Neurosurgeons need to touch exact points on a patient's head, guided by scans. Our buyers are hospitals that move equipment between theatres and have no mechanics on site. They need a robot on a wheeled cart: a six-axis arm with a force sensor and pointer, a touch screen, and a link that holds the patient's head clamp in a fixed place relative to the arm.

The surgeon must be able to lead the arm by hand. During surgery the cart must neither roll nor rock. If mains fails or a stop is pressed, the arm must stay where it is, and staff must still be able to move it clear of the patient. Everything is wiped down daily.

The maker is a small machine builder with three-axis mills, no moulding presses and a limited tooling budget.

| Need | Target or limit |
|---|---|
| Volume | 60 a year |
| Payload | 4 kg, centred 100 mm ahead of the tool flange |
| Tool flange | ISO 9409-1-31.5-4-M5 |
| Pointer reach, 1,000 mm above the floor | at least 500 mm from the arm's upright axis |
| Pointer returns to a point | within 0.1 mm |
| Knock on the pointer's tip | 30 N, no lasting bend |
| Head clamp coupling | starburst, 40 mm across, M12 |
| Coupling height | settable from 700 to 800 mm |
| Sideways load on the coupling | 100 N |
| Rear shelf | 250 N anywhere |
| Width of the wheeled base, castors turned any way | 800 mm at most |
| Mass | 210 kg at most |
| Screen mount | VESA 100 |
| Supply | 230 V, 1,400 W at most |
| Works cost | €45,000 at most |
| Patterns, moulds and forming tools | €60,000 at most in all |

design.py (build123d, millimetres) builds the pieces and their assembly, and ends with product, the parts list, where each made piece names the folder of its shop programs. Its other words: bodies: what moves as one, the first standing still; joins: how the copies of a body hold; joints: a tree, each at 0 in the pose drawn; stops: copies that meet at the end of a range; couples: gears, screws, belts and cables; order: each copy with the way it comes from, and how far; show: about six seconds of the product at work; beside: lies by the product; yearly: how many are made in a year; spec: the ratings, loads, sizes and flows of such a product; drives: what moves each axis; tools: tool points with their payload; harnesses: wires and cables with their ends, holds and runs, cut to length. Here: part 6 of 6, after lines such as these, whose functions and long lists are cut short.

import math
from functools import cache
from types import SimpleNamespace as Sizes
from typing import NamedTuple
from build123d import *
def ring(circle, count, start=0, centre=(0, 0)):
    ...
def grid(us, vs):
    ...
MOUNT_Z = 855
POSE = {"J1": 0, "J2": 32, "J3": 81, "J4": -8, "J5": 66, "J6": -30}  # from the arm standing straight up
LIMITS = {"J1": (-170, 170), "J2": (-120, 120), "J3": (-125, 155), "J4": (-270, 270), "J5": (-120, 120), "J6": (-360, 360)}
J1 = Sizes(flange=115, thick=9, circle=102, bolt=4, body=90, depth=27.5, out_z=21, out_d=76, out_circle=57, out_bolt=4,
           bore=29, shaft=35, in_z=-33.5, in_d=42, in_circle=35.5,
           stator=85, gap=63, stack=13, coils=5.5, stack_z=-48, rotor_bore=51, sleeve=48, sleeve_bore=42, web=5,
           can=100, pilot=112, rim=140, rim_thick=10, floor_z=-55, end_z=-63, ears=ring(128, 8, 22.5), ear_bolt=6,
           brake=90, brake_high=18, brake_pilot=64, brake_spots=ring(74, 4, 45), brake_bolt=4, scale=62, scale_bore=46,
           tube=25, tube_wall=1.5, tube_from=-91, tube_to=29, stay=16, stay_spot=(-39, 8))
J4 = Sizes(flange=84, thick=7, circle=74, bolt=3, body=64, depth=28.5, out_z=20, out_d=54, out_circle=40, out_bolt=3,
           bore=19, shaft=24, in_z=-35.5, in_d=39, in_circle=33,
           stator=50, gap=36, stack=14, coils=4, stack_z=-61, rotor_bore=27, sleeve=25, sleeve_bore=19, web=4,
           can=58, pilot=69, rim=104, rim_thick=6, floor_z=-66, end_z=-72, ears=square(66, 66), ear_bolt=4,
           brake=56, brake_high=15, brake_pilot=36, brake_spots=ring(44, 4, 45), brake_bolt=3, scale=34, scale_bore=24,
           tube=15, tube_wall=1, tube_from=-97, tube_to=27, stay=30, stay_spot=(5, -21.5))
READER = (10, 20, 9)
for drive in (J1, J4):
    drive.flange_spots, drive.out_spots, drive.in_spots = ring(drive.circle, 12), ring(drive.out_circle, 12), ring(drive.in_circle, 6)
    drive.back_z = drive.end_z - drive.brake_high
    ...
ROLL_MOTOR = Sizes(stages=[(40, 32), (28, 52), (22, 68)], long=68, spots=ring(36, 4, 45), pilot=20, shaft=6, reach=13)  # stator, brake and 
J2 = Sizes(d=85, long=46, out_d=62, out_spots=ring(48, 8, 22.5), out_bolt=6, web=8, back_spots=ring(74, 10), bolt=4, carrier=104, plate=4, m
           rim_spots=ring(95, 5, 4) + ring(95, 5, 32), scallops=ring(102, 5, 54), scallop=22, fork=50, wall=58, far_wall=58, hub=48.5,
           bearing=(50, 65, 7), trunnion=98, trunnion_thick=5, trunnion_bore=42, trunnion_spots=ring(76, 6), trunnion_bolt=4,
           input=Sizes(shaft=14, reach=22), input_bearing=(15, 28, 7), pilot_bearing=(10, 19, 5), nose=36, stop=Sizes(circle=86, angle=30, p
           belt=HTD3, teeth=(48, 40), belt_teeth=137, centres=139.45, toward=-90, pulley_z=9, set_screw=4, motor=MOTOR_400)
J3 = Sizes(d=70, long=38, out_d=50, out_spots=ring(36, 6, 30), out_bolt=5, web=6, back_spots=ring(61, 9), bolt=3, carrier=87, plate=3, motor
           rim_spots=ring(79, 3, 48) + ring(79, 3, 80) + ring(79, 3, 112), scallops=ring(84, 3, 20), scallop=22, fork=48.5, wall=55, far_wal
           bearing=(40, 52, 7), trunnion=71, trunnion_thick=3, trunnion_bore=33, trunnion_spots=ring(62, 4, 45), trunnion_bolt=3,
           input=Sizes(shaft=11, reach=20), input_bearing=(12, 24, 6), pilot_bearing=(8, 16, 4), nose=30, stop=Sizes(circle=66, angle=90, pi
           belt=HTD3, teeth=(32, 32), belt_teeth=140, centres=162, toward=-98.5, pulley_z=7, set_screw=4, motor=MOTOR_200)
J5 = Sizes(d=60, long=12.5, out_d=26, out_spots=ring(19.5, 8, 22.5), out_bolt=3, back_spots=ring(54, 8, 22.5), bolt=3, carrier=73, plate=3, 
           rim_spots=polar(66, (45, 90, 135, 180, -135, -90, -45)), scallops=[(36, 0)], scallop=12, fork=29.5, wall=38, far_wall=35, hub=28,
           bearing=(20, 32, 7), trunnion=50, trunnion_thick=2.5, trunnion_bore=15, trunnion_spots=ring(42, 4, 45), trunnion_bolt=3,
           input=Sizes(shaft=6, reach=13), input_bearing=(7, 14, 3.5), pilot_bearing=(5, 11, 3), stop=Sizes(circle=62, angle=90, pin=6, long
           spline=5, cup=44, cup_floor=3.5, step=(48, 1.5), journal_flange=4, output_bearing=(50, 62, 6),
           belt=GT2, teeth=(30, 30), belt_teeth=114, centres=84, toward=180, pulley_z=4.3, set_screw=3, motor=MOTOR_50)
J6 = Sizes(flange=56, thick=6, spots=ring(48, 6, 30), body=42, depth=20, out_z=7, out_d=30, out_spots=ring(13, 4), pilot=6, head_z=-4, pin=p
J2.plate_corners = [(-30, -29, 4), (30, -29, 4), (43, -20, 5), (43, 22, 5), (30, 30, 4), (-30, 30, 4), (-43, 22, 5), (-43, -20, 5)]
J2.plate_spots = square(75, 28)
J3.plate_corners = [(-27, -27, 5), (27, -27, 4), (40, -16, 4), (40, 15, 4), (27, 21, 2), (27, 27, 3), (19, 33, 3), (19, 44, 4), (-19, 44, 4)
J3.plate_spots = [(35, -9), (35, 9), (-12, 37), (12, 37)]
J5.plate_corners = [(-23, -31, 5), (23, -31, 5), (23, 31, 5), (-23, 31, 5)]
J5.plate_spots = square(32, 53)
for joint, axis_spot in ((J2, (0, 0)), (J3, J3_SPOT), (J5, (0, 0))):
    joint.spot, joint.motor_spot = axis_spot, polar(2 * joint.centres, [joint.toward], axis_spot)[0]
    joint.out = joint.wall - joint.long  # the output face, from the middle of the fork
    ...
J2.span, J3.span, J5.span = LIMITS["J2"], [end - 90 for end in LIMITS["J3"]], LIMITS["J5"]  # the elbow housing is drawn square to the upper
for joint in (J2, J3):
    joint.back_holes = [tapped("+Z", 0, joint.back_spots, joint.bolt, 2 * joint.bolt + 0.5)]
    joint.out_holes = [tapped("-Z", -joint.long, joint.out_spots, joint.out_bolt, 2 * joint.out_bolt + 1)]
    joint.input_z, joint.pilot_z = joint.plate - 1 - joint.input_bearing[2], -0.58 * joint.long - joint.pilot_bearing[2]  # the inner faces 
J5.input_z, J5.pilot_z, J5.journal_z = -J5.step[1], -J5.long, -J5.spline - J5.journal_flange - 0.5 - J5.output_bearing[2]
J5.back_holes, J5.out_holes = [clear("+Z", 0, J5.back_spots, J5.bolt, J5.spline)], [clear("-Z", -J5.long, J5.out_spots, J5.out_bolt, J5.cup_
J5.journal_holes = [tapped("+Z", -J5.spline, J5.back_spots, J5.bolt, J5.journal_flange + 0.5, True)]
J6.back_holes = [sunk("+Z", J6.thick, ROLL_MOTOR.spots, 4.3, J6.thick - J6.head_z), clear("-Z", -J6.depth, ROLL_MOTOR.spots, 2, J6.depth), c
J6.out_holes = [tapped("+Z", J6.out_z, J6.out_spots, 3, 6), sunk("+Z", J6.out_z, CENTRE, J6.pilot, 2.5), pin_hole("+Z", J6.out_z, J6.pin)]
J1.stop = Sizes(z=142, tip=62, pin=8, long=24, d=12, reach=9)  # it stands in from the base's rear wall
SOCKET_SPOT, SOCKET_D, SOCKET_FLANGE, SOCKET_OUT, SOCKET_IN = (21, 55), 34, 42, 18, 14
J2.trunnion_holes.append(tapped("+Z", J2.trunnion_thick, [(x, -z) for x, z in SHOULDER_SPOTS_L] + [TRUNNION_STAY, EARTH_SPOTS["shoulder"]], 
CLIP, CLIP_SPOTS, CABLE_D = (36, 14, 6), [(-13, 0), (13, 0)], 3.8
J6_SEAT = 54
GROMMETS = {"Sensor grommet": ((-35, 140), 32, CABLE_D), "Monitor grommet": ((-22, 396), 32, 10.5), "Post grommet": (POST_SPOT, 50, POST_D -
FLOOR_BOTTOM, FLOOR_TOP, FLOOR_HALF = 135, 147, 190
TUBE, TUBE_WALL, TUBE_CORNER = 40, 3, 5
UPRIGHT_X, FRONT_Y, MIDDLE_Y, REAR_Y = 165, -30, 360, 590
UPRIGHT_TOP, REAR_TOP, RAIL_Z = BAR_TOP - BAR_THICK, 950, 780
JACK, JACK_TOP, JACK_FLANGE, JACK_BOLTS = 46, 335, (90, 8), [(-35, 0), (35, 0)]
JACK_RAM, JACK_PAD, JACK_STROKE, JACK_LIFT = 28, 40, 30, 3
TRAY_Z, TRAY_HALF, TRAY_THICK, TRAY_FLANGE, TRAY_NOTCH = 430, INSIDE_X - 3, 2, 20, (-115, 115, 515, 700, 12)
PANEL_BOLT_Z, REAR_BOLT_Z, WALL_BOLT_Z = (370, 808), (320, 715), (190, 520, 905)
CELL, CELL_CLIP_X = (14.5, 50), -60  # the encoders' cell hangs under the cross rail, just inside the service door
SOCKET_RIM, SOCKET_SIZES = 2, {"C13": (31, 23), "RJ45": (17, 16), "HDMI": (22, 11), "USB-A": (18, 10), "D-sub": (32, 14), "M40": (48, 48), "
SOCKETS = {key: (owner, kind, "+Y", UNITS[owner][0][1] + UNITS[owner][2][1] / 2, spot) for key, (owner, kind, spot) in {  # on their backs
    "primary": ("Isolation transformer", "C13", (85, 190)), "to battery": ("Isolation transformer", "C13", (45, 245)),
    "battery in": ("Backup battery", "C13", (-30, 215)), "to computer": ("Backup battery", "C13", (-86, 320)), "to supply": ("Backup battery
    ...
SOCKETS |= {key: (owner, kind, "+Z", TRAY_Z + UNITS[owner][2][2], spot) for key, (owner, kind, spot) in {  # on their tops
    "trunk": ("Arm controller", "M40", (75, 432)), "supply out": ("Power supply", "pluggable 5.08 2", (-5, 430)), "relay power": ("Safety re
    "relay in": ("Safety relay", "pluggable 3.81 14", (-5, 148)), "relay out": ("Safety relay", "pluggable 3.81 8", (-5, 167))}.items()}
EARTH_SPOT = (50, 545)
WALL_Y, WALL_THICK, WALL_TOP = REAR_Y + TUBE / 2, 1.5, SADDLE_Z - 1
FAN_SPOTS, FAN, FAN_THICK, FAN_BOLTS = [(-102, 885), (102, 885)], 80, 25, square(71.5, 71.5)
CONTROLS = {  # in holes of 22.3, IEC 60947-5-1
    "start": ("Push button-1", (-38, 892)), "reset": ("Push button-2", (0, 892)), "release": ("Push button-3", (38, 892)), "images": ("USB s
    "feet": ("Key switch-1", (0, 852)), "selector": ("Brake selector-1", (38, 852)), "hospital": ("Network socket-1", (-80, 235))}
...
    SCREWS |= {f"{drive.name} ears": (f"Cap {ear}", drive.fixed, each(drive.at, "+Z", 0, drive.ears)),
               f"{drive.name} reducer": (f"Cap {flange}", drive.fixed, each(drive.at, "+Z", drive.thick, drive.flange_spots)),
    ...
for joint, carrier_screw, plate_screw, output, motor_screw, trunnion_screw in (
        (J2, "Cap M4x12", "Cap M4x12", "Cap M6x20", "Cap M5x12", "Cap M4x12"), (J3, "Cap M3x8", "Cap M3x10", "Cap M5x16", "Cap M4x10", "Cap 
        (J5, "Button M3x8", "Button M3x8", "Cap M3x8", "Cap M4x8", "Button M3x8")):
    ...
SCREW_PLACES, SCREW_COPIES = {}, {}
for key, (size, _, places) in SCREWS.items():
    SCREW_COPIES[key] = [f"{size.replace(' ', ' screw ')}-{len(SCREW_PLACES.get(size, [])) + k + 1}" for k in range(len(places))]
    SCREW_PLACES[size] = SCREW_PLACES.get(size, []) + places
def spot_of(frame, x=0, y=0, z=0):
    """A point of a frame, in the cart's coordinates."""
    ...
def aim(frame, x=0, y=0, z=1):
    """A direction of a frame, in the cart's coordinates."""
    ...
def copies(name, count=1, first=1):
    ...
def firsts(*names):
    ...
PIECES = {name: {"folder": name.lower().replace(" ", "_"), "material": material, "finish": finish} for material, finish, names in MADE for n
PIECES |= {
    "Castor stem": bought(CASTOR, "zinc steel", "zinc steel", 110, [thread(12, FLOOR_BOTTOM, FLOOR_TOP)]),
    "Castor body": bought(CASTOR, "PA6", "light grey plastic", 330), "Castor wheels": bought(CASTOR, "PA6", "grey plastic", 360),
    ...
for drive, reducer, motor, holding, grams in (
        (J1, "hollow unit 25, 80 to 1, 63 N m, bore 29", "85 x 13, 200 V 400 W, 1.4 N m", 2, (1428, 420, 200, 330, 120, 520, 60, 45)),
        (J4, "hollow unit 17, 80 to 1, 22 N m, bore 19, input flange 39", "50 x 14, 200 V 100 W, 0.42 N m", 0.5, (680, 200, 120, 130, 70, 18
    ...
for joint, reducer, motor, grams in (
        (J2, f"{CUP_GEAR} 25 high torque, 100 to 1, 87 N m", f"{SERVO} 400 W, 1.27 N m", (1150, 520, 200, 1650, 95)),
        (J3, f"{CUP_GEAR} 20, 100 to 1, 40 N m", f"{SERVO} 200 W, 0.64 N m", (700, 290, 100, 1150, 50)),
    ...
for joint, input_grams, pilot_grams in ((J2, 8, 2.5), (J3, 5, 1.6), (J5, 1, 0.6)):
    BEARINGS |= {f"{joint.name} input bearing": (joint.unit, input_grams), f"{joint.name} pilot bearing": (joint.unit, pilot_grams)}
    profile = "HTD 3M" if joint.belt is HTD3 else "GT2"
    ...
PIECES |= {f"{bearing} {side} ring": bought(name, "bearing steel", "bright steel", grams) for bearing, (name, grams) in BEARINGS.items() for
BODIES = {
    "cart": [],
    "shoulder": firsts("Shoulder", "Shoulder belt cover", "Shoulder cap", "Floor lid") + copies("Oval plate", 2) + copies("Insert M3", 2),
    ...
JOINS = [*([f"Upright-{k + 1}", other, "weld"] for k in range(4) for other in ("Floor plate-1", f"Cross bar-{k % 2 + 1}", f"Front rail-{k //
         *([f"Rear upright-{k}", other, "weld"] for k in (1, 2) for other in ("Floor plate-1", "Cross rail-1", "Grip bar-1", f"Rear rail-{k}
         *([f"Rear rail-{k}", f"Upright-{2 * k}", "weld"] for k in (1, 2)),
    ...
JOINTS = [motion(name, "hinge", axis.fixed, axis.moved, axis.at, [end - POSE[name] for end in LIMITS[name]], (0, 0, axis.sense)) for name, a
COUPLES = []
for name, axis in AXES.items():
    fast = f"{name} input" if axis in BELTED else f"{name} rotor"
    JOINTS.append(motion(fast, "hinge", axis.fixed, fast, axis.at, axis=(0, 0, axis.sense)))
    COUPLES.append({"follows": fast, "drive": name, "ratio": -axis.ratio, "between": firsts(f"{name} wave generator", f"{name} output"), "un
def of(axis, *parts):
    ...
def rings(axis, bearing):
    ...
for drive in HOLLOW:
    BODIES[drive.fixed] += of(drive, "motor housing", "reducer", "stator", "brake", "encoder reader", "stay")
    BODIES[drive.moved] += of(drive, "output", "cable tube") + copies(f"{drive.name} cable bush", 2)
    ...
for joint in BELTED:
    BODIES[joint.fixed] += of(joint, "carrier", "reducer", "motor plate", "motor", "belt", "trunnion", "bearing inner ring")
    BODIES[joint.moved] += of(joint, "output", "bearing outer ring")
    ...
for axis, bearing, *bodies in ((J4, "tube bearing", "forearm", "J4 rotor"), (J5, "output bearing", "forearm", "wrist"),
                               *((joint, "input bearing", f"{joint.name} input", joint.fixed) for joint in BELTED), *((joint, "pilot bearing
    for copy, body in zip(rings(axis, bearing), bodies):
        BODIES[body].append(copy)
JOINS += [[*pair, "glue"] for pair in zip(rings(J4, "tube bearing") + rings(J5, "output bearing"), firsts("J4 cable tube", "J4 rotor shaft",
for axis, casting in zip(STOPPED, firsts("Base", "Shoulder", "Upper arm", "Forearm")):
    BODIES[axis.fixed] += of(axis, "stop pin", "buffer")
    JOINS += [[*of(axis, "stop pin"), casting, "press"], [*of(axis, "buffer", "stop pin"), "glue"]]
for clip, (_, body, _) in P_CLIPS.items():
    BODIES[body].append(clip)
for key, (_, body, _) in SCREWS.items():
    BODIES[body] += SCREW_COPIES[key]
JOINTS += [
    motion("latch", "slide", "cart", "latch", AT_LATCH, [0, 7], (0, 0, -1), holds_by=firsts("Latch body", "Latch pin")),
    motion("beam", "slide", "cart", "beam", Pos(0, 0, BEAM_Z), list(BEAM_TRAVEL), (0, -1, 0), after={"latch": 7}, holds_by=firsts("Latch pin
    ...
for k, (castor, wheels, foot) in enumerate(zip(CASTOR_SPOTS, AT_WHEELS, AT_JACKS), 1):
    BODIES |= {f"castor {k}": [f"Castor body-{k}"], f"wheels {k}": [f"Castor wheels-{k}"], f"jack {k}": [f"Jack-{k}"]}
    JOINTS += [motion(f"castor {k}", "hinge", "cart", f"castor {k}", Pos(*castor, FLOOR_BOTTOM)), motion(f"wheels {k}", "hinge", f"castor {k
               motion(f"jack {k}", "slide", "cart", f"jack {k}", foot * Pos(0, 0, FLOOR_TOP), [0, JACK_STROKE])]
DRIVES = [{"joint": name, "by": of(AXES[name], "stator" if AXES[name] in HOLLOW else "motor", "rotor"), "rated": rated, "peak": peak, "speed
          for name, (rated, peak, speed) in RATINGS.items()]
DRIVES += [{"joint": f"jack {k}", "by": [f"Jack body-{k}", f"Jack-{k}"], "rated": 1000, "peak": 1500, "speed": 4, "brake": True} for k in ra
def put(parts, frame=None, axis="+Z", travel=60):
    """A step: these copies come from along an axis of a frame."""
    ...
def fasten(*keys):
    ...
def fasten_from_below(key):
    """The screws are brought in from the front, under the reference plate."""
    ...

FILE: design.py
def fasten_from_outside(key, axis, middle=0):
    """Each screw is brought in along an axis, from the nearer side."""
    lift = int(SCREWS[key][0].split("x")[1]) + 6
    return [{"put": [copy], "path": [[0, 0, lift], list(way(axis) * math.copysign(300, place.position.dot(way(axis)) - middle))]} for copy, place in zip(SCREW_COPIES[key], SCREWS[key][2])]


def group(name, steps, *way_in):
    """Built aside, then fitted."""
    return [{"group": name, "steps": steps}, put(f"@{name}", *way_in)]


def clip_steps(*clips):
    return [step for clip in clips for step in (put(clip, P_CLIPS[clip][2]), *fasten(clip))]


def stop_step(axis):
    return put(f"{axis.name} stop pin", axis.stop_at, "+Z", 20)


def hollow_steps(drive):
    name, at = drive.name, drive.at
    housing = [put(f"{name} motor housing"), put(f"{name} stator", at, "+Z", 70)]
    unit = [put(of(drive, "reducer", "output", "wave generator")), put(f"{name} rotor shaft", at, "-Z"), *fasten(f"{name} input"), put(f"{name} rotor", at, "-Z", 70),
            *group(f"{name} housing", housing, at, "-Z", 110), *fasten(f"{name} reducer"), put(of(drive, "brake", "brake disc"), at, "-Z"), *fasten(f"{name} brake"),
            put(f"{name} encoder ring", at, "-Z"), put(f"{name} encoder reader", at, "-Z"), *fasten(f"{name} reader"), put(f"{name} stay", at, "-Z"),
            *[put(rings(J4, "tube bearing"), at, "-Z")] * (drive is J4)]
    tube = [put(f"{name} cable tube"), put(f"{name} cable bush-1", at), put(f"{name} cable bush-2", at, "-Z")]
    link = [put(BODIES[drive.moved][0]), *group(f"{name} tube", tube, at, "-Z")]
    return [*group(f"{name} drive", unit, at, "+Z", 170), *fasten(f"{name} ears"), *[stop_step(J1), put("J1 buffer", J1.stop_at, "-Z", 12)] * (drive is J1),
            *group(drive.moved, link, at, "+Z", 160), *fasten(f"{name} output")]


def gear_steps(joint):
    """J2 and J3 get their gears as units; the gear set of J5 is built up in the cheek."""
    name, at = joint.name, joint.at
    shaft, pulley_steps = of(joint, "wave generator") + rings(joint, "input bearing") + rings(joint, "pilot bearing"), [put(f"{name} input pulley", at), *fasten(f"{name} input pulley")]
    if joint is J5:
        return [put("J5 journal", at), put("J5 output", at), *fasten("J5 output"), put("J5 reducer", at),
                *group("J5 gearing", [put(shaft), put("J5 carrier", at), *pulley_steps], at), *fasten("J5 reducer", "J5 carrier")]
    reducer = [put(of(joint, "reducer", "output") + shaft), put(f"{name} carrier", at), *fasten(f"{name} reducer"), *pulley_steps]
    return [*group(f"{name} gearing", reducer, at), *fasten(f"{name} carrier", f"{name} output")]


def belted_steps(joint, *link_way):
    # The belt is looped round the motor's pulley, and slides on to the plain pulley as the motor goes in; the plate is then drawn back in its slots.
    # The buffer is wider than the pin's hole: it goes into the fork lying in the hub's groove, is turned under the hole, and the pin is pressed through the cheek into it.
    name, at = joint.name, joint.at
    wrist = [{"group": "wrist", "steps": [put("Wrist body"), put(rings(J5, "output bearing"), at)]}] * (joint is J5)
    link = [*wrist, put(["@wrist" if wrist else BODIES[joint.moved][0], *of(joint, "buffer")], *link_way)]
    motor = [put(of(joint, "motor", "rotor")), put(f"{name} motor plate", at), *fasten(f"{name} motor"), put(f"{name} rotor pulley", at), *fasten(f"{name} rotor pulley"),
             {"put": of(joint, "belt"), "in_place": "threaded"}]
    pin = [put(f"{name} trunnion"), put(rings(joint, "bearing"), at)]
    return [*link, *gear_steps(joint), stop_step(joint), *group(f"{name} pivot", pin, at, "-Z"),
            *fasten(f"{name} trunnion"), *group(f"{name} drive", motor, at, "+Z", joint.motor.long + 30), *fasten(f"{name} plate")]


def cover_steps(frame, *covers):
    return [step for name, axis in covers for step in (put(name, frame, axis), *fasten(name))]


def panel_steps(name, first, axis):
    inward = {"+X": "-X", "-X": "+X"}[axis]
    bosses = [put(name.capitalize()), put(copies("Panel boss", 6, first), AT_CART, inward), put(copies("Insert M5", 6, first), AT_CART, inward)]
    front, rear, travel = SCREW_COPIES[name][:4], SCREW_COPIES[name][4:], TUBE + 16
    over_units = [{"put": [copy], "path": [[travel * way(inward).X, 0, 0], [0, -60, 0], [0, 0, free - level], [0, -800, 0]]} for copy, level, free in zip(rear, REAR_BOLT_Z, PANEL_BOLT_Z)]
    return [*group(name, bosses, AT_CART, axis), *over_units, put(front, AT_CART, inward, travel)]


ORDER = [
    # chassis
    put("Floor plate"), put(copies("Upright", 4) + copies("Rear upright", 2), AT_CART), put(firsts("Front rail", "Rear rail"), AT_CART, "-X"),
    put(["Front rail-2", "Rear rail-2"], AT_CART, "+X"), put("Cross rail", AT_CART, "+Y"), put(copies("Cross bar", 2) + firsts("Grip bar"), AT_CART),
    put("Tray ledge-1", AT_CART, "+X"), put("Tray ledge-2", AT_CART, "-X"),
    put(copies("Rivet nut M5", 6) + copies("Rivet nut M6", 3), AT_CART, "+Y"),
    *(put([f"Castor {part}-{k}" for part in ("stem", "body", "wheels")], AT_CART, "-Z") for k in range(1, 5)),
    *(put([f"Jack body-{k}", f"Jack-{k}"], AT_CART, "-Z", 210) for k in range(1, 5)), *fasten("jacks"),
    put("Reference plate", AT_CART), *fasten("reference plate"), put(firsts("Foot dowel", "Foot diamond pin"), AT_CART),
    # guide of the head link
    {"group": "guide", "steps": [put("Beam guide"), put("Head beam", AT_CART), put("Gib", AT_CART), put("Guide cap", AT_CART), *fasten("guide cap", "beam stop", "gib"),
                                 put("Left hanger", AT_CART, "+X"), *fasten("guide left"), put(copies("Hanger web", 2), AT_CART, "-X"), *fasten("webs left"),
                                 put("Right hanger", AT_CART, "-X"), *fasten("guide right", "webs right")]},
    {"put": ["@guide"], "path": [[0, 0, -20], [0, -300, 0]]}, fasten_from_below("hangers"),
    # electrics
    put("Isolation transformer", AT_CART, "-Y", 350), put("Backup battery", AT_CART, "+Y", 400), *fasten("floor units", "earth stud"), put("Earth nut M5-1", AT_CART),
    *group("tray", [put("Tray"), put(copies("Clinch nut M4", 16) + copies("Clinch nut M3", 4), AT_CART, "-Z"),
                    put(firsts("Arm controller", "Computer", "Power supply", "Safety relay"), AT_CART), *fasten("tray units"),
                    put(copies("Standoff", 4, 5), AT_CART), put("Interface board", AT_CART, "+Z", 330), *fasten("interface board")], AT_CART, "+Y", 680),
    *fasten_from_outside("tray", "+Y", MIDDLE_Y), *group("cell", [put("Cell clip"), put("Encoder cell", AT_CELL)], AT_CELL_CLIP), *fasten("cell clip"),
    *group("rear wall", [put("Rear wall"), put(copies("Clinch nut M3", 6, 5), AT_CART, "-Y"), *fasten("wall earth"), put("Earth nut M4-1", AT_CART, "-Y"),
                         put(copies("Fan", 2), AT_CART, "-Y"), put(firsts("Mains inlet", "Pedal socket") + [copy for copy, _ in CONTROLS.values()], AT_CART, "+Y"),
                         put(firsts("Pedal socket nut") + copies("Panel nut", len(CONTROLS)), AT_CART, "-Y"), *fasten("fans", "inlet"),
                         *(put([f"Wall leaf-{k}", f"Door leaf-{k}"], AT_LOCK) for k in (1, 2)), *fasten("wall leaves"),
                         *group("door", [put("Service door"), put(copies("Clinch nut M3", 4, 11), AT_CART, "-Y"), *fasten("door earth"), put("Earth nut M4-2", AT_CART, "-Y")], AT_LOCK, "-Z"),
                         *fasten("door leaves"),
                         put(firsts("Lock body", "Lock plug"), AT_LOCK), put("Lock nut", AT_LOCK, "-Z"), put("Lock cam", AT_LOCK, "-Z"),
                         put("Lock washer", AT_LOCK, "-Z"), *fasten("lock")], AT_CART, "+Y"),
    *fasten("rear wall"),
    # The arm is built and wired on a stand, with the base open below, and lifted on to the cart by a hoist.
    *group("arm", [put("Base"), *hollow_steps(J1), *fasten("blanks"), put("Floor lid", AT_CART, "+Z", 180), *fasten("floor lid"),
                   *belted_steps(J2, AT_UPPER, "+Z", 150), *belted_steps(J3, AT_UPPER, "+Z", 200), *hollow_steps(J4), put("Port plug", AT_FOREARM, "+X", 120),
                   *belted_steps(J5, AT_FOREARM, "+X", 110),
                   *group("J6 drive", [put(of(J6, "reducer", "output", "wave generator")), put(of(J6, "motor", "rotor"), J6.at, "-Z"), *fasten("J6 motor")], J6.at, "+Z", 110), *fasten("J6 reducer"),
                   *clip_steps(*P_CLIPS), *fasten(*(f"{link} earth" for link in list(EARTHS)[1:])),
                   *group("socket plate", [put("Socket plate"), put("Arm socket", AT_SOCKET), *fasten("arm socket"), put(copies("Standoff", 4), AT_CELL_BOARD),
                                           put("Encoder board", AT_CELL_BOARD), *fasten("encoder board", "base earth")], AT_SOCKET), *fasten("socket plate")], AT_CART),
    *fasten_from_outside("foot", "+X"),
    *cover_steps(AT_UPPER, ("Upper belt cover", "-Y"), ("Upper cable cover", "+Y"), ("Upper hatch", "-X")), *fasten("cover tail"),
    *cover_steps(AT_SHOULDER, ("Shoulder belt cover", "-Y"), ("Shoulder cap", "+Y")), *cover_steps(AT_ELBOW, ("Elbow cap", "-X")),
    *cover_steps(AT_FOREARM, ("Forearm belt cover", "+Y"), ("Forearm cable cover", "-Y")),
    put(copies("Insert M3", 2), AT_BADGES[1]), *(put(*pair) for pair in zip(copies("Oval plate", 2), AT_BADGES)), *fasten("left badge", "right badge"),
    # sensor and pointer
    *group("flange", [put("Tool flange"), put("Clocking dowel-1", AT_TOOL, "-Z")], AT_TOOL), *fasten("flange"),
    *group("adapter", [put("Wrist adapter"), put("Tool dowel-1", AT_TOOL, "-Z"), put("Clocking dowel-2", AT_TOOL)], AT_TOOL), *fasten("adapter"),
    *group("back plate", [put("Sensor back plate"), put("Clocking dowel-3", AT_TOOL)], AT_TOOL), *fasten("back plate"), put("Force sensor", AT_TOOL), *fasten("sensor"),
    *group("front plate", [put("Sensor front plate"), put("Clocking dowel-4", AT_TOOL, "-Z"), put(["Tool dowel-2", "Key dowel-1"], AT_TOOL)], AT_TOOL), *fasten("front plate"),
    *group("pointer", [put("Tool mount"), *group("probe", [put("Probe"), put("Pointer", AT_TOOL, "+Y"), put("Probe bush", AT_TOOL, "-Z"), put("Probe pin", AT_TOOL, "+Y")], AT_TOOL)], AT_TOOL),
    put("Thumb screw", AT_TOOL), put("Sensor plug", AT_PLUG),
    # deck, monitor and covers of the cart
    put("Post foot", AT_CART), *fasten("post foot"),
    {"group": "deck", "steps": [put("Deck"), put(copies("Deck leg", 4) + firsts("Grip saddle", "Deck wiper"), AT_CART, "-Z", 120), put("Deck yoke", AT_CART, "-Z", 120),
                                put(copies("Insert M5", 4, 13) + copies("Insert M5", 4, 23), AT_CART, "-Z"), put(copies("Insert M4", 2), AT_CART, "-Y"),
                                put(firsts(*GROMMETS), AT_CART), put("Stop button", AT_STOP), put("Stop button nut", AT_STOP, "-Z")]},
    {"put": ["@deck"], "path": [[0, 40, 0], [0, 0, 40], [0, 50, 0], [0, 0, 360]]}, fasten_from_below("deck"), *fasten("saddle"), put("Monitor post", AT_CART, "+Z", 200), *fasten("post"),
    *(put(*pair) for pair in zip(copies("Cable clip", 2), AT_CLIPS)), *fasten("upper arm clip", "elbow clip", "fittings"),
    put(firsts("Swing socket", "Swing link", "Swing head", "Swing plate"), AT_CART), *fasten("swing socket"), put(firsts("Monitor", "Monitor screen"), AT_TILT, "-Y"), *fasten("monitor"),
    *panel_steps("left panel", 1, "+X"), *panel_steps("right panel", 7, "-X"),
    *group("nose", [put("Nose"), put(firsts("Nose yoke", "Chin block", "Nose wiper"), AT_CART, "+Y", 160), put(copies("Insert M5", 2, 17), AT_CART, "-Z")], AT_CART, "-Y", 280), *fasten("collar", "chin"),
    put("Shelf core", AT_CART, "+Y"), *fasten("shelf core"), *group("shelf", [put("Shelf"), put(copies("Insert M5", 4, 19), AT_CART, "-Z")], AT_CART, "+Y", 150), *fasten("shelf"),
    # head link
    put(firsts("Latch body", "Latch pin"), AT_CART, "-Z", 28), put("Upright rod", AT_CART), *fasten("upright rod"), put("Clamp block", AT_CART, "+Z", 260),
    *group("link rod", [put("Link rod"), put("Rosette", AT_LINK_ROD, "-Z"), put("Draw screw", AT_DRAW_SCREW), put("Draw screw ring", AT_ROSETTE)], AT_LINK_ROD, "-Z", 90), *fasten("link stop"),
    *(put(*pair, "+Z", 80) for pair in AT_LEVERS.items()), put("Foot switch", AT_CART)]


# ---------------------------------------------------------------- wiring
# 230 V, 5.3 A and what charges the battery: inlet (switch, two fuses, filter) to the isolation transformer and the backup battery; from there 3 A at most to the arm controller, 1.1 A to the computer and 0.7 A to the supply.
# Motor phases from the controller's six drives, by the trunk cable and the arm's harness: at 200 V J1 and J2 2.8 A, J3 1.6 A, J4 1 A, J5 0.6 A; at 48 V J6 1.6 A; twice that for a second at the reducers' peak torque.
# 24 V from the controller's six brake outputs, 0.35 A each, and 12 V, 0.2 A for the encoders through the encoder board: by the same two. Their bus is a screened twisted pair, terminated on that board and in J6.
# 24 V, 6.5 A from the supply, fused on the interface board: lifting feet 2.8 A, monitor 1.5 A, brake release 0.35 A, two fans 0.2 A, force sensor 0.1 A, safety relay 0.1 A.
# Earth: from the inlet to the stud in the floor plate, from there to the transformer, the rear wall and the door; by the trunk and one AWG18 wire, 0.05 ohm in all, to a screw on each link, and from there to its motor.
# The mains cord plugs in from outside, and is left out
# The stops on deck and foot switch each have two contacts in the safety relay, which opens the controller's two safe-torque-off inputs until its reset button is pressed.
# The pedal's two contacts close the two enable inputs through the same relay, which locks out if they disagree.
# While the release button is held, the battery lifts the one brake that the selector names, whatever the state of mains and controller, and the arm is led away by hand.
def led(frame, *points):
    """Points that the fitter leads a run through."""
    return [spot_of(frame, *p) for p in points]


def end(copy, by, frame, **more):
    return {"on": copy, "by": by, "at": spot_of(frame), "out": aim(frame), "row": aim(frame, 1, 0, 0), **more}


def plug(key):
    owner, kind, axis, at, spot = SOCKETS[key]
    return end(f"{owner}-1", kind, on(axis, at + SOCKET_RIM, spot), keyed="label")


def hold(how, copy, frame, at, along):
    return {how: copy, "at": spot_of(frame, *at), "along": aim(frame, *way(along))}


def taped(copy, at, along):
    return {"by": "tape", **hold("on", copy, AT_CART, at, along)}


def breakout(frame, at, along):
    return {"at": spot_of(frame, *at), "along": aim(frame, *way(along))}


def on_board(ref, **more):
    return {"board": "Interface board-1", "ref": ref, **more}


def inline(drive, way_out, **more):
    """One half of the plug pair on a stator's leads."""
    return end(drive.plug_on, "Micro-Fit 2x2", drive.plug_at * way_out, fitted_in_place=True, after=f"{drive.name} stay-1", **more)


J1.plug_on, J1.plug_at = "J1 motor housing-1", AT_BASE * Rot(0, 0, 42) * on("+X", 0, (53.6, 66)) * Rot(0, 0, 90)
J4.plug_on, J4.plug_at = "J4 brake-1", J4.at * on("+Y", 8, (-22.5, J4.back_z - 3.4))
PHASES = {"J1": ("AWG22", 2.8), "J2": ("AWG22", 2.8), "J3": ("AWG24", 1.6), "J4": ("AWG26", 1), "J5": ("AWG26", 0.6), "J6": ("AWG26", 1.6)}
BUS = (("ENC12V", "red", 0.2), ("GND", "black", 0.2), ("VBAT", "orange", 0.001))
PAIR = (("A", "blue", 0.05), ("B", "white", 0.05), ("SCREEN", "screen", 0))
FEEDS = [(net, f"cell in.{pin}", f"AWG26 {colour} PTFE", amps) for pin, (net, colour, amps) in enumerate((("+12V", "red", 0.2), BUS[1]), 1)]
for name, (gauge, amps) in PHASES.items():
    FEEDS += [(f"{name} {phase}", f"{name}.{pin}", f"{gauge} {colour} PTFE 600 V", amps) for pin, (phase, colour) in enumerate(zip("UVW", ("brown", "black", "grey")), 1)]
    FEEDS += [(f"{name} brake {pole}", f"{name} brake.{k}" if AXES[name] in HOLLOW else f"{name}.{k + 4}", "AWG28 yellow PTFE", 0.35) for k, pole in ((1, "plus"), (2, "minus"))]
EARTH_WIRE = "green-yellow PTFE 600 V"
FEEDS.append(("PE", "base earth.1", f"AWG18 {EARTH_WIRE}", 0))
ENCODERS = [("cell out", 0), ("J1 encoder", 0), ("J2", 6), ("J3", 6), ("J4 encoder", 0), ("J5", 6), ("J6", 6)]  # along the bus, each with the pins that come before it


def data_pair(start, finish):
    """A length of the encoders' bus; each end with the pins that come before it."""
    return {"kind": "2x0.08 screened twisted pair PTFE robot cable", "d": 1.7, "from": start[0], "to": finish[0],
            "cores": [[net, str(start[1] + pin), str(finish[1] + pin), colour, amps] for pin, (net, colour, amps) in enumerate(PAIR, 1)]}


ARM_WIRES = [*([net, f"socket.{pin}", *rest] for pin, (net, *rest) in enumerate(FEEDS, 1)),
             *(["PE", f"{a} earth.1", f"{b} earth.1", f"AWG18 {EARTH_WIRE}"] for a, b in zip(EARTHS, list(EARTHS)[1:])),
             *(["PE", f"{link} earth.1", f"{name}.4", f"{PHASES[name][0]} {EARTH_WIRE}"] for link, name in zip([*EARTHS, "forearm"], PHASES)),
             *([net, f"{a}.{m + pin}", f"{b}.{n + pin}", f"AWG28 {colour} PTFE", amps] for (a, m), (b, n) in zip(ENCODERS, ENCODERS[1:]) for pin, (net, colour, amps) in enumerate(BUS, 1))]
ARM_PAIRS = [data_pair(("socket", len(FEEDS)), ("cell in", 2)), *(data_pair((a, m + len(BUS)), (b, n + len(BUS))) for (a, m), (b, n) in zip(ENCODERS, ENCODERS[1:]))]
AT_J6_LEADS, AT_J6_PLUG = AT_WRIST * on("-X", J6_SEAT - J6.depth - ROLL_MOTOR.stages[0][1], (0, 17)), AT_FOREARM * on("-Y", -2, (-121, -35))
ARM_ENDS = {"socket": end("Arm socket-1", "solder", AT_SOCKET * on("-Z", -SOCKET_IN), fitted_in_place=True,
                          pins={str(k): spot_of(AT_SOCKET, u, v, -SOCKET_IN) for k, (u, v) in enumerate((ring(28, 20) + ring(19, 14) + ring(10, 6))[:len(FEEDS) + len(PAIR)], 1)}),
            "cell in": {"board": "Encoder board-1", "ref": "J1"}, "cell out": {"board": "Encoder board-1", "ref": "J2", "fitted_in_place": True},
            **{joint.name: end(f"{joint.name} motor-1", "Micro-Fit 2x6", joint.motor_at * motor_socket(joint.motor), fitted_in_place=True, keyed="label") for joint in BELTED},
            "J6": end("Forearm-1", "Micro-Fit 2x6", AT_J6_PLUG * on("-Z", 0), fitted_in_place=True, keyed="label", mates="J6 leads.plug"),
            **{f"{link} earth": {"on": copy, "by": "ring M3", "at": spot_of(place), "out": aim(frame, *way(out)), "row": aim(place)}
               for (link, (copy, place)), frame, out in zip(EARTHS.items(), (AT_BASE, AT_SHOULDER, AT_UPPER, AT_ELBOW, AT_FOREARM), ("-Y", "+X", "-Z", "-Z", "-X"))}}
for drive in HOLLOW:
    drive.leads = end(f"{drive.name} stator-1", "lead", drive.at * on("+Y", drive.stator / 2 - 2, (0, drive.lead_z)), pitch=1.3)
    ARM_ENDS |= {drive.name: inline(drive, on("-Z", 0), mates=f"{drive.name} stator.plug"),
                 f"{drive.name} brake": end(f"{drive.name} brake-1", "JST PH 2", drive.at * on("-Z", drive.back_z, (0, drive.brake / 2 - 4)), fitted_in_place=True, after=f"{drive.name} stay-1"),
                 f"{drive.name} encoder": end(f"{drive.name} encoder reader-1", "JST PHD 6", drive.at * on("+Y", READER[1] / 2, (drive.reader_x, drive.back_z - READER[2] / 2)), fitted_in_place=True)}
for key, step in (("J1 encoder", "J1 encoder reader-1"), ("J2", "J2 motor plate-1"), ("J4 encoder", "J4 encoder reader-1")):  # plugged before these drives go in
    ARM_ENDS[key]["after"] = step
CLIP_HOLDS = [hold("by", clip, place, p_clip_eye(bore), "+Y") for clip, (bore, _, place) in P_CLIPS.items()]

ARM_HARNESS = {
    "name": "Arm", "after": "@J6 drive", "ends": ARM_ENDS, "wires": ARM_WIRES, "cables": ARM_PAIRS,
    "holds": {"box": breakout(AT_BASE, (-82, 12, 40), "+X"),
              **dict(zip(("base", "cheek", "lower clip", "upper clip", "elbow"), CLIP_HOLDS)),
              "well": hold("tie", "Shoulder-1", AT_SHOULDER, (-41, 20, -171), "+Y") | {"after": "@shoulder"}, "waist": hold("tie", "Upper arm-1", AT_UPPER, (-8, 22.2, 76), "+Z"),
              "forearm": hold("tie", "Forearm-1", AT_FOREARM, (-116, -20, 21.8), "-Y")},
    "runs": [["socket", 175, *led(AT_BASE, (-100, 31, 44), (-78, 33, 40), (-66, 29, 58), (-84, 20, 77), (-104, 9, 60)), "box",  # a loop lets the socket plate come out
              55, "base", 240, *led(AT_BASE, (-14, 0, 13), (0, 0, 30), (0, 0, 140)), *led(AT_SHOULDER, (-8, -5, -186), (-30, -3, -177)), "well",
              175, *led(AT_SHOULDER, (-38, 52, -162), (-18, 68, -115)), "cheek", 165, *led(AT_SHOULDER, (-1, 72, -22), (0, 63, -2), (0, 42, 0)), *led(AT_UPPER, (-2, 22, 18)), "waist",
              125, *led(AT_UPPER, (-7, 27, 104), (-5, 48, 123), (-12, 60, 156)), "lower clip", 62, "upper clip",
              128, *led(AT_UPPER, (-1, 68, 285), (0, 55, 305)), *led(AT_ELBOW, (1, 37, 0), (11, 19, -3)), "elbow",
              204, *led(AT_ELBOW, (19, -4, -1), (28, -2, 7), (45, 0, 10), (158, 0, 10)), *led(AT_FOREARM, (-126, 0, 4), (-118, -6, 17)), "forearm"],
             ["forearm", 105, *led(AT_FOREARM, (-113, 4, 19), (-114, 21, 0), (-120, 22, -24)), "J6"],
             ["box", 60, *led(AT_BASE, (-115, 13, 30)), "base earth"], ["cheek", 85, *led(AT_SHOULDER, (-8, 75, -15), (-10, 74, 12)), "shoulder earth"], ["lower clip", 43, "upper arm earth"],
             ["elbow", 85, *led(AT_ELBOW, (5, -5, -2), (-25, 0, 12), (-42, 4, 15)), "elbow earth"], ["forearm", 35, *led(AT_FOREARM, (-115, -37, 22)), "forearm earth"],
             ["cell in", 70, *led(AT_BASE, (-102, -18, 72)), "box"], ["cell out", 65, *led(AT_BASE, (-105, -18, 60)), "box"],
             ["box", 60, "J1"], ["box", 105, *led(AT_BASE, (-50, 30, 26), (-10, 42, 21)), "J1 brake"],
             ["box", 170, *led(AT_BASE, (-50, 36, 30), (0, 54, 28), (34, 38, 25)), "J1 encoder"],
             ["well", 105, *led(AT_SHOULDER, (-33, 58, -171), (-8, 73, -158), (0, 74, -143)), "J2"], ["waist", 95, *led(AT_UPPER, (-16, 27, 104), (-24, 52, 124), (-24, 56, 140)), "J3"],
             ["elbow", 60, *led(AT_ELBOW, (20, -3, -9), (36, -8, -14), (45, -17, -11)), "J4"], ["elbow", 68, *led(AT_ELBOW, (14, -3, 5), (22, -3, 27), (35, 0, 34)), "J4 brake"],
             ["elbow", 90, *led(AT_ELBOW, (14, -3, 5), (20, 3, 28), (33, 15, 38), (43, 20, 32)), "J4 encoder"], ["forearm", 70, *led(AT_FOREARM, (-119, -36, 13), (-127, -31, 2), (-125, -17, 0)), "J5"]]}
# J6's leads are tied to their motor, and lie in a spiral round J5's trunnion, which winds and unwinds with the wrist.
J6_LEADS = {
    "name": "J6 leads", "after": "@J6 drive",
    "ends": {"plug": end("Forearm-1", "Micro-Fit 2x6", AT_J6_PLUG, fitted_in_place=True, keyed="label"),
             "motor": end("J6 motor-1", "lead", AT_J6_LEADS, pins={str(k): spot_of(AT_J6_LEADS, u, v) for k, (u, v) in enumerate(grid((-1.5, -0.5, 0.5, 1.5), (-1, 0, 1)), 1)})},
    "holds": {"fork": CLIP_HOLDS[-1], "wrist": hold("tie", "J6 motor-1", AT_WRIST, (-8, -1.5, 15.9), "+X") | {"after": "J6 motor-1"}},
    "runs": [["plug", 105, *led(AT_FOREARM, (-121, -24, -25), (-117, -36, -20), (-100, -38, -25)), "fork",
              188, *led(AT_FOREARM, (-25, -40, -21), (2, -40, -20), (17, -41, -6), (13, -41, 11), (0, -42, 14), (-6, -41, 6), (0, -31, 0)), *led(AT_WRIST, (-3, -21, 0), (-14, -17, 2), (-21, -11, 10), (-16, -4, 16)), "wrist", 10, "motor"]],
    "wires": [[net, f"plug.{pin[3:]}", f"motor.{pin[3:]}", *rest] for net, _, pin, *rest in ARM_WIRES if pin.startswith("J6.")],
    "cables": [data_pair(("plug", 9), ("motor", 9))]}
STATOR_LEADS = [{"name": f"{drive.name} stator", "after": f"@{drive.name} drive", "ends": {"stator": drive.leads, "plug": inline(drive, Location())}, "runs": [["stator", *run, "plug"]],
                 "wires": [[net, f"stator.{pin[-1]}", f"plug.{pin[-1]}", *rest] for net, _, pin, *rest in ARM_WIRES if pin[:-2] == drive.name]}
                for drive, run in ((J1, [48, *led(AT_BASE, (-1, 55, 65), (-12, 58, 66))]), (J4, [56, *led(AT_ELBOW, (73, 0, 42), (62, -8, 45), (48, -19, 42))]))]

# The loops hang free between the clips; the arch over the elbow is the slack for J3's whole range
SENSOR_LOOP = [[-95, -385, 1190], [-85, -360, 1130], [-25, -335, 1100], [45, -305, 1130], [80, -280, 1200], [85, -275, 1280], [72, -297, 1360], [58, -312, 1430], [25, -290, 1468]]
SENSOR_HARNESS = {
    "name": "Force sensor", "after": "@deck",
    "ends": {"sensor": end("Force sensor-1", "M8 4", AT_PLUG * PLUG_EXIT, drawn="Sensor plug-1"), "board": on_board("J5")},
    "holds": {**{link: hold("by", *clip, (0, 0, CABLE_D / 2), "+Y") for link, *clip in zip(("upper arm", "elbow"), copies("Cable clip", 2), AT_CLIPS)},
              "deck": hold("tie", "Deck leg-1", AT_CART, (-75, 135, 930), "-Z")},
    "runs": [["sensor", 820, *SENSOR_LOOP, "elbow", 385, *led(AT_ELBOW, (20, 16, 60), (12, 66, 42)), *led(AT_UPPER, (22, 108, 300), (-15, 115, 245), (-62, 70, 228), (-70, 10, 205)), "upper arm",
              680, [8, -5, 1340], [70, 30, 1275], [150, 40, 1220], [190, 65, 1130], [150, 100, 1070], [85, 112, 1110], [30, 118, 1160], [-28, 135, 1125], [-35, 140, 1050], [-37, 140, 1005], "deck",
              565, [-65, 165, 885], [-35, 220, 870], [-33, 228, 820], [-28, 252, 540], "board"]],
    "cables": [{"kind": "4x0.08 screened robot cable", "d": CABLE_D, "from": "sensor", "to": "board",
                "cores": [["FT24V", "1", "1", "brown", 0.1], ["GND", "3", "2", "blue", 0.1], ["FTA", "2", "3", "white", 0.05], ["FTB", "4", "4", "black", 0.05]]}]}


def behind(key, by, **more):
    """The back of a control in the rear wall."""
    return end(CONTROLS[key][0], by, AT_CONTROLS[key] * on("-Z", -CONTROL_DEPTH), **more)


def on_rail(x, d=4):
    return taped("Cross rail-1", (x, REAR_Y - TUBE / 2 - d / 2, RAIL_Z), "+Z")


def cord(name, kind, d, amps, start, finish, *run):
    """A ready-made cable between two units."""
    return {"name": name, "after": "@rear wall", "ends": {"a": plug(start), "b": plug(finish)}, "runs": [["a", *run, "b"]], "cables": [{"kind": kind, "d": d, "from": "a", "to": "b", "amps": amps}]}


MAINS = "3x1 mains cable"
FOOT_NETS = ("S31", "S32", "S41", "S42", "PEDAL1A", "PEDAL1B", "PEDAL2A", "PEDAL2B")
AT_STUD = on("+Z", FLOOR_TOP, EARTH_SPOT)
AT_CELL_PLUG = on("+Z", RAIL_Z - 5, (-125, REAR_Y - TUBE / 2 - 3.5))
CART_HARNESSES = [
    {"name": "Mains", "after": "@rear wall",
     "ends": {"inlet": end("Mains inlet-1", "spade 6.3", AT_INLET * on("-Z", -40), pitch=9), "primary": plug("primary"),
              "earth": {"on": "Floor plate-1", "by": "ring M5", "at": spot_of(AT_STUD), "out": [0, -1, 0], "row": [0, 0, 1]}},
     "holds": {"fork": breakout(AT_CART, (90, 490, 205), "-Y")},
     "runs": [["inlet", 75, "fork"], {"via": ["fork", 245, "primary"], "cover": "sleeve"}, ["fork", 140, [75, 462, 185], [52, 490, 155], "earth"]],
     "wires": [["L", "inlet.1", "primary.1", "1.5 mm2 brown 600 V", 6], ["N", "inlet.3", "primary.2", "1.5 mm2 blue 600 V", 6],
               ["PE", "inlet.2", "earth.1", "1.5 mm2 green-yellow 600 V"], ["PE", "earth.1", "primary.3", "1.5 mm2 green-yellow 600 V"]]},
    {"name": "Earth straps", "after": "@rear wall",
     "ends": {"stud": {"on": "Floor plate-1", "by": "ring M5", "at": spot_of(AT_STUD), "out": [-1, 0, 0], "row": [0, 0, 1]},
              **{key: {"on": copy, "by": "ring M4", "at": spot_of(AT_EARTH_NUTS[k]), "out": [0, 0, up], "row": [0, -1, 0]}
                 for key, copy, k, up in (("wall in", "Rear wall-1", 0, -1), ("wall out", "Rear wall-1", 0, 1), ("door", "Service door-1", 1, -1))}},
     "holds": {"floor": taped("Floor plate-1", (-80, 585, FLOOR_TOP + 1.7), "-X"), "wall": taped("Rear wall-1", (WALL_EARTH[0], WALL_Y - 1.7, 270), "+Z")},
     "runs": [["stud", 135, "floor", 170, "wall", 160, "wall in"], ["wall out", 150, [-130, 590, 490], [-105, 585, 530], "door"]],
     "wires": [["PE", f"{a}.1", f"{b}.1", "1.5 mm2 green-yellow flex"] for a, b in (("stud", "wall in"), ("wall out", "door"))]},
    {"name": "Cell leads", "after": "@cell",
     "ends": {"cell": end("Encoder cell-1", "lead", AT_CELL * on("-Z", -CELL[1] / 2), pitch=1.5), "plug": end("Cross rail-1", "JST SM 2", AT_CELL_PLUG * on("-Z", 0))},
     "runs": [["cell", 55, "plug"]], "wires": [["CELL", "cell.1", "plug.1", "AWG26 red", 0.001], ["GND", "cell.2", "plug.2", "AWG26 black", 0.001]]},
    {"name": "Encoder cell", "after": "Post foot-1",
     "ends": {"plug": end("Cross rail-1", "JST SM 2", AT_CELL_PLUG, mates="Cell leads.plug"), "board": {"board": "Encoder board-1", "ref": "J3"}},
     "holds": {"edge": taped("Reference plate-1", (-62, 385, MOUNT_Z + 1.3), "-Y"), "plate": taped("Reference plate-1", (-5, 230, MOUNT_Z + 1.3), "-Y")},
     "runs": [{"via": ["plug", 235, "edge", 185, [-58, 300, 857], "plate", 110, "board"], "cover": "twisted"}],
     "wires": [["CELL", "plug.1", "board.1", "AWG26 red", 0.001], ["GND", "plug.2", "board.2", "AWG26 black", 0.001]]},
    cord("Controller mains", MAINS, 6.5, 3, "to drives", "drives in", 260, [10, 585, 350], [88, 565, 445]),
    cord("Battery mains", MAINS, 6.5, 6, "to battery", "battery in", 430, [45, 520, 240], [35, 572, 228], [-15, 582, 218]),
    cord("Computer mains", MAINS, 6.5, 1.1, "to computer", "computer in", 230, [-90, 585, 360], [-102, 572, 440]),
    cord("Supply mains", MAINS, 6.5, 0.7, "to supply", "supply in", 200, [-38, 585, 360], [-12, 575, 425]),
    cord("Network", "Cat6 cable", 5, 0.1, "computer net", "drives net", 235, [-50, 540, 672], [45, 540, 693]),
    {"name": "Trunk", "after": "Post foot-1", "ends": {"drives": plug("trunk"), "arm": end("Arm socket-1", "M40", AT_SOCKET * Pos(0, 0, SOCKET_OUT))},
     "runs": [["drives", 255, [70, 410, 905], [52, 345, 925], "arm"]], "cables": [{"kind": "hybrid motor and encoder cable", "d": 13, "from": "drives", "to": "arm", "amps": 2.8}]},
    {"name": "Sensor data", "after": "@rear wall", "ends": {"computer": plug("serial"), "board": on_board("J6")},
     "runs": [["computer", 425, [-62, 535, 600], [-30, 500, 595], [-28, 330, 560], [-28, 270, 500], "board"]],
     "cables": [{"kind": "3x0.14 screened cable", "d": 4, "from": "computer", "to": "board", "cores": [["GND", "5", "1", "brown", 0.05], ["FTA", "2", "2", "white", 0.05], ["FTB", "1", "3", "green", 0.05]]}]},
    {"name": "24 V", "after": "@rear wall", "ends": {"supply": plug("supply out"), "board": on_board("J1")}, "runs": [{"via": ["supply", 185, [-5, 405, 540], [-5, 335, 510], "board"], "cover": "twisted"}],
     "wires": [["+24V", "supply.1", "board.1", "AWG18 red", 5], ["GND", "supply.2", "board.2", "AWG18 black", 5]]},
    *({"name": name, "after": "@rear wall", "ends": {"a": plug(key), "b": behind(key, SOCKETS[key][1])}, "runs": [["a", *run, "b"]], "cables": [{"kind": kind, "d": d, "from": "a", "to": "b", "amps": 0.5}]}
      for name, key, kind, d, run in (("Image port", "images", "USB cable", 4, [280, [-55, 530, 680], [-42, 512, 810]]), ("Network port", "hospital", "Cat6 cable", 5, [340, [-66, 530, 470], [-66, 522, 290]]))),
    {"name": "Start button", "after": "@rear wall", "ends": {"computer": plug("start"), "button": behind("start", "solder", pitch=4)}, "holds": {"rail": on_rail(-24, 2.6)},
     "runs": [{"via": ["computer", 295, [-50, 545, 585], "rail", 145, [-22, 548, 860], "button"], "cover": "twisted"}],
     "wires": [[f"START{k}", f"computer.{k}", f"button.{k}", "AWG24 white", 0.01] for k in (1, 2)]},
    {"name": "Fans", "after": "@rear wall",
     "ends": {"board": on_board("J3"), **{f"fan {k}": end(f"Fan-{k}", "lead", on("-Z", z - FAN / 2, (x, WALL_Y - 18)), pitch=1.5) for k, (x, z) in enumerate(FAN_SPOTS, 1)}},
     "holds": {"side": taped("Arm controller-1", (40.5, 400, 660), "+Y"), "rail": on_rail(70)},
     "runs": [{"via": ["board", 280, [20, 320, 620], "side", 255, [40, 500, 665], "rail"], "cover": "ties"}, ["rail", 85, "fan 2"], ["rail", 235, [45, 585, 815], [-85, 590, 816], "fan 1"]],
     "wires": [[net, f"board.{2 * k + pin - 2}", f"fan {k}.{pin}", f"AWG24 {colour}", 0.1] for k in (1, 2) for pin, net, colour in ((1, "AUX24V", "red"), (2, "GND", "black"))]},
    {"name": "Brake release", "after": "@rear wall",
     "ends": {"board": on_board("J7"), "drives": plug("brakes"), "button": behind("release", "solder", pitch=4), "selector": behind("selector", "solder", pitch=2.6)},
     "holds": {"side": taped("Arm controller-1", (41, 400, 610), "+Y"), "rail": on_rail(52, 5)},
     "runs": [["board", 250, [24, 300, 570], "side", 310, [40, 520, 620], "rail", 145, [54, 548, 865], "button"], ["rail", 95, "selector"], {"via": ["drives", 220, "rail"], "cover": "ties"}],
     "wires": [["REL24V", "board.1", "button.1", "AWG24 red", 0.35], ["GND", "board.2", "drives.7", "AWG24 black", 0.35], ["RELEASE", "button.2", "selector.7", "AWG24 red", 0.35],
               *([f"{name} release", f"selector.{k}", f"drives.{k}", "AWG24 yellow", 0.35] for k, name in enumerate(AXES, 1))]},
    {"name": "Key switch", "after": "@rear wall", "ends": {"board": on_board("J8"), "switch": behind("feet", "solder", pitch=4)},
     "holds": {"side": taped("Arm controller-1", (40.2, 400, 585), "+Y"), "rail": on_rail(0, 4.6)}, "runs": [{"via": ["board", 235, [18, 285, 550], "side", 330, [20, 520, 600], "rail", 85, "switch"], "cover": "ties"}],
     "wires": [[net, f"board.{k}", f"switch.{k}", f"AWG20 {colour}", 2.8] for k, (net, colour) in enumerate((("FEET24V", "red"), ("GND", "black"), ("LIFT", "brown"), ("LOWER", "blue")), 1)]},
    {"name": "Lifting feet", "after": "@tray",
     "ends": {"board": on_board("J9"), **{f"foot {k}": end(f"Jack body-{k}", "JST VH 2", place * Pos(0, 0, JACK_TOP)) for k, place in enumerate(AT_JACKS, 1)}},
     "holds": {key: taped("Tray-1", (36, y, TRAY_Z + 2.2), "+Y") for key, y in (("middle", 215), ("front", 0), ("rear", 475))},
     "runs": [{"via": ["board", 115, [12, 250, 480], [32, 240, 445], "middle", 225, "front"], "cover": "ties"}, {"via": ["board", 285, [20, 262, 485], [36, 330, 440], "rear"], "cover": "ties"},
              *({"via": via, "cover": "sleeve"} for via in (  # these arch over the tray's cut edges
                  ["front", 290, [32, -42, 444], [5, -75, 432], [-125, -80, 390], "foot 1"], ["front", 215, [40, -42, 444], [65, -72, 432], "foot 3"],
                  ["rear", 345, [35, 515, 443], [24, 540, 424], [-20, 505, 410], [-142, 470, 390], "foot 2"], ["rear", 260, [38, 515, 443], [54, 540, 420], [142, 475, 385], "foot 4"]))],
     "wires": [[net, f"board.{2 * k + pin - 2}", f"foot {k}.{pin}", f"AWG22 {colour}", 0.7] for k in range(1, 5) for pin, net, colour in ((1, "LIFT", "brown"), (2, "LOWER", "blue"))]},
    {"name": "Stop circuit", "after": "@rear wall",
     "ends": {"board": on_board("J4"), "power": plug("relay power"), "in": plug("relay in"), "out": plug("relay out"), "drives": plug("drives stop"), "reset": behind("reset", "solder", pitch=4),
              "button": end("Stop button-1", "solder", AT_STOP * on("-Z", -42), pitch=4),
              "pedal": end("Pedal socket-1", "solder", AT_PEDAL * on("-Z", -16), pins={str(k): spot_of(AT_PEDAL, u, v, -16) for k, (u, v) in enumerate(ring(10, 8), 1)})},
     "holds": {"relay": breakout(AT_CART, (10, 235, 550), "+Y"), "side": taped("Arm controller-1", (38, 330, 545), "+Y"), "back": taped("Arm controller-1", (38, 440, 545), "+Y"), "rail": on_rail(20, 4.4)},
     "runs": [["in", 120, [-3, 170, 560], "relay"], ["out", 90, "relay"], ["power", 70, "relay"], ["board", 160, [22, 268, 520], "side"], {"via": ["relay", 105, "side", 115, "back"], "cover": "ties"},
              {"via": ["back", 330, [26, 540, 580], [20, 564, 680], "rail"], "cover": "ties"}, ["rail", 145, [16, 548, 865], "reset"], {"via": ["rail", 210, [35, 525, 835], [58, 485, 870], "button"], "cover": "sleeve"},
              ["back", 115, [50, 505, 555], "drives"], {"via": ["back", 430, [32, 535, 490], [26, 555, 260], "pedal"], "cover": "ties"}],
     "wires": [["AUX24V", "board.1", "power.1", "AWG24 red", 0.1], ["GND", "board.2", "power.2", "AWG24 black", 0.1],
               *([net, f"in.{k}", f"pedal.{k}", "AWG24 violet", 0.05] for k, net in enumerate(FOOT_NETS, 1)),
               *([net, f"in.{k + 8}", f"button.{k}", "AWG24 yellow", 0.05] for k, net in enumerate(("S11", "S12", "S21", "S22"), 1)),
               *([f"RESET{k}", f"in.{k + 12}", f"reset.{k}", "AWG24 white", 0.05] for k in (1, 2)),
               *([net, f"out.{k}", f"drives.{k}", "AWG24 orange", 0.05] for k, net in enumerate(("STO1A", "STO1B", "STO2A", "STO2B", "EN1A", "EN1B", "EN2A", "EN2B"), 1))]},
    {"name": "Foot switch",
     "ends": {"switch": end("Foot switch-1", "lead", AT_FOOT_SWITCH * on("+Y", 0, (50, 20)), pitch=0.7), "cart": end("Pedal socket-1", "push-pull 8", AT_PEDAL * Pos(0, 0, 1))},
     "runs": [["switch", 1650, [400, -200, 4], [400, 200, 4], [400, 620, 4], [300, 750, 4], [120, 760, 20], [25, 720, 160], "cart"]],
     "cables": [{"kind": "8x0.25 cable", "d": 6.5, "from": "switch", "to": "cart",
                 "cores": [[net, str(k), str(k), colour, 0.05] for k, (net, colour) in enumerate(zip(FOOT_NETS, ("white", "brown", "green", "yellow", "grey", "pink", "blue", "red")), 1)]}]}]

AT_EYE = AT_SWING * Rot(0, 0, EYE_TURN)
MONITOR_HARNESS = {
    "name": "Monitor", "after": "Monitor-1",
    "ends": {"computer": plug("video"), "usb": plug("touch"), "board": on_board("J2"), **{key: end("Monitor-1", kind, AT_MONITOR * on("-Z", -MONITOR_HUMP[2] / 2, spot)) for key, (kind, spot) in MONITOR_PORTS.items()}},
    "holds": {"post": hold("tie", "Monitor post-1", AT_POST, (-12.3, 25.2, 950), "+Z"), "link": hold("tie", "Swing link-1", AT_SWING_LINK * Pos(170, 0, 68) * Rot(0, -23, 0), (0, 0, -5.5), "+X")},
    "runs": [["computer", 450, [-112, 535, 680], [-90, 470, 790], [-20, 410, 865], "post"], ["board", 540, [-28, 330, 680], [-15, 408, 835], "post"],
             ["usb", 390, [-108, 525, 705], [-85, 465, 795], [-20, 410, 865], "post"],
             {"via": ["post", 520, [-22, 396, 1022], [-38, 372, 1062], *led(AT_EYE, (40, -16, -42), (42, 8, -26)), [25, 285, 1140], [10, 235, 1150], [-55, 265, 1170], [-110, 330, 1190], "link"], "cover": "sleeve"},
             ["link", 265, *led(AT_MONITOR, (42, 95, -165), (11, 46, -168)), "touch"],
             ["link", 310, *led(AT_MONITOR, (60, 90, -165), (40, 45, -170)), "video"], ["link", 315, *led(AT_MONITOR, (25, 100, -165), (-18, 48, -165)), "power"]],
    "cables": [{"kind": "HDMI cable", "d": 5, "from": "computer", "to": "video", "amps": 0.1}, {"kind": "USB cable", "d": 4, "from": "usb", "to": "touch", "amps": 0.1},
               {"kind": "2x0.5 cable", "d": 4.5, "from": "board", "to": "power", "cores": [["MON24V", "1", "1", "red", 1.5], ["GND", "2", "2", "black", 1.5]]}]}

product = {
    "name": "Neurosurgical robot on its cart",
    "yearly": 60,
    "pieces": PIECES,
    "bodies": BODIES,
    "joins": JOINS,
    "joints": JOINTS,
    "stops": [*({"joint": "beam", "at": end, "between": [*SCREW_COPIES["beam stop"], "Guide cap-1"]} for end in BEAM_TRAVEL),
              *({"joint": f"jack {k}", "at": JACK_STROKE, "between": [f"Jack-{k}", f"Jack body-{k}"]} for k in range(1, 5)),
              *({"joint": axis.name, "at": end - POSE[axis.name], "between": [*of(axis, "buffer"), BODIES[axis.moved][0]]} for axis in STOPPED for end in LIMITS[axis.name]),
              *({"joint": "swing", "at": end, "between": firsts("Swing socket", "Swing link")} for end in SWING_RANGE),
              *({"joint": "pan", "at": end, "between": firsts("Swing link", "Swing head")} for end in PAN_RANGE),
              {"joint": "link rod.slide", "at": 0, "between": [*SCREW_COPIES["link stop"], "Clamp block-1"]},
              {"joint": "clamp block.slide", "at": 0, "between": firsts("Clamp block", "Head beam")}],
    "beside": firsts("Foot switch"),
    "couples": COUPLES,
    "drives": DRIVES,
    "tools": [{"on": "Tool flange-1", "at": spot_of(AT_TOOL), "payload_kg": 4}],
    "order": ORDER,
    "harnesses": [*STATOR_LEADS, ARM_HARNESS, J6_LEADS, SENSOR_HARNESS, MONITOR_HARNESS, *CART_HARNESSES],
    "show": [{"move": {"J2": -30, "J3": 5, "J5": 25}, "seconds": 1},
             {"move": {"J1": 85, "J4": 60, "J5": -40, "J6": 90}, "seconds": 1.5},
             {"move": {"J1": 22, "J2": 6, "J3": -2, "J4": -30, "J5": 8, "J6": 45}, "seconds": 1.5},
             {"move": {"J1": 0, "J2": -15, "J3": -10, "J4": 0, "J5": -100, "J6": 0}, "seconds": 1.2},
             {"move": {"J1": -20, "J2": 6, "J3": -2, "J4": 40, "J5": 8, "J6": -45}, "seconds": 1.2},
             {"move": {"J1": 0, "J2": 0, "J3": 0, "J4": 0, "J5": 0, "J6": 0}, "seconds": 1}],
    "spec": {"grams": 175000,
             "loads": [{"on": "Rosette-1", "newtons": 100, "way": [1, 0, 0]}, {"on": "Shelf-1", "newtons": 250, "way": [0, 0, -1]}],
             "volts": 230, "watts": 1400, "mates": [["Tool flange-1", "PCD 31.5"], ["Swing plate-1", "VESA 100"], ["Draw screw-1", "M12"]]}}
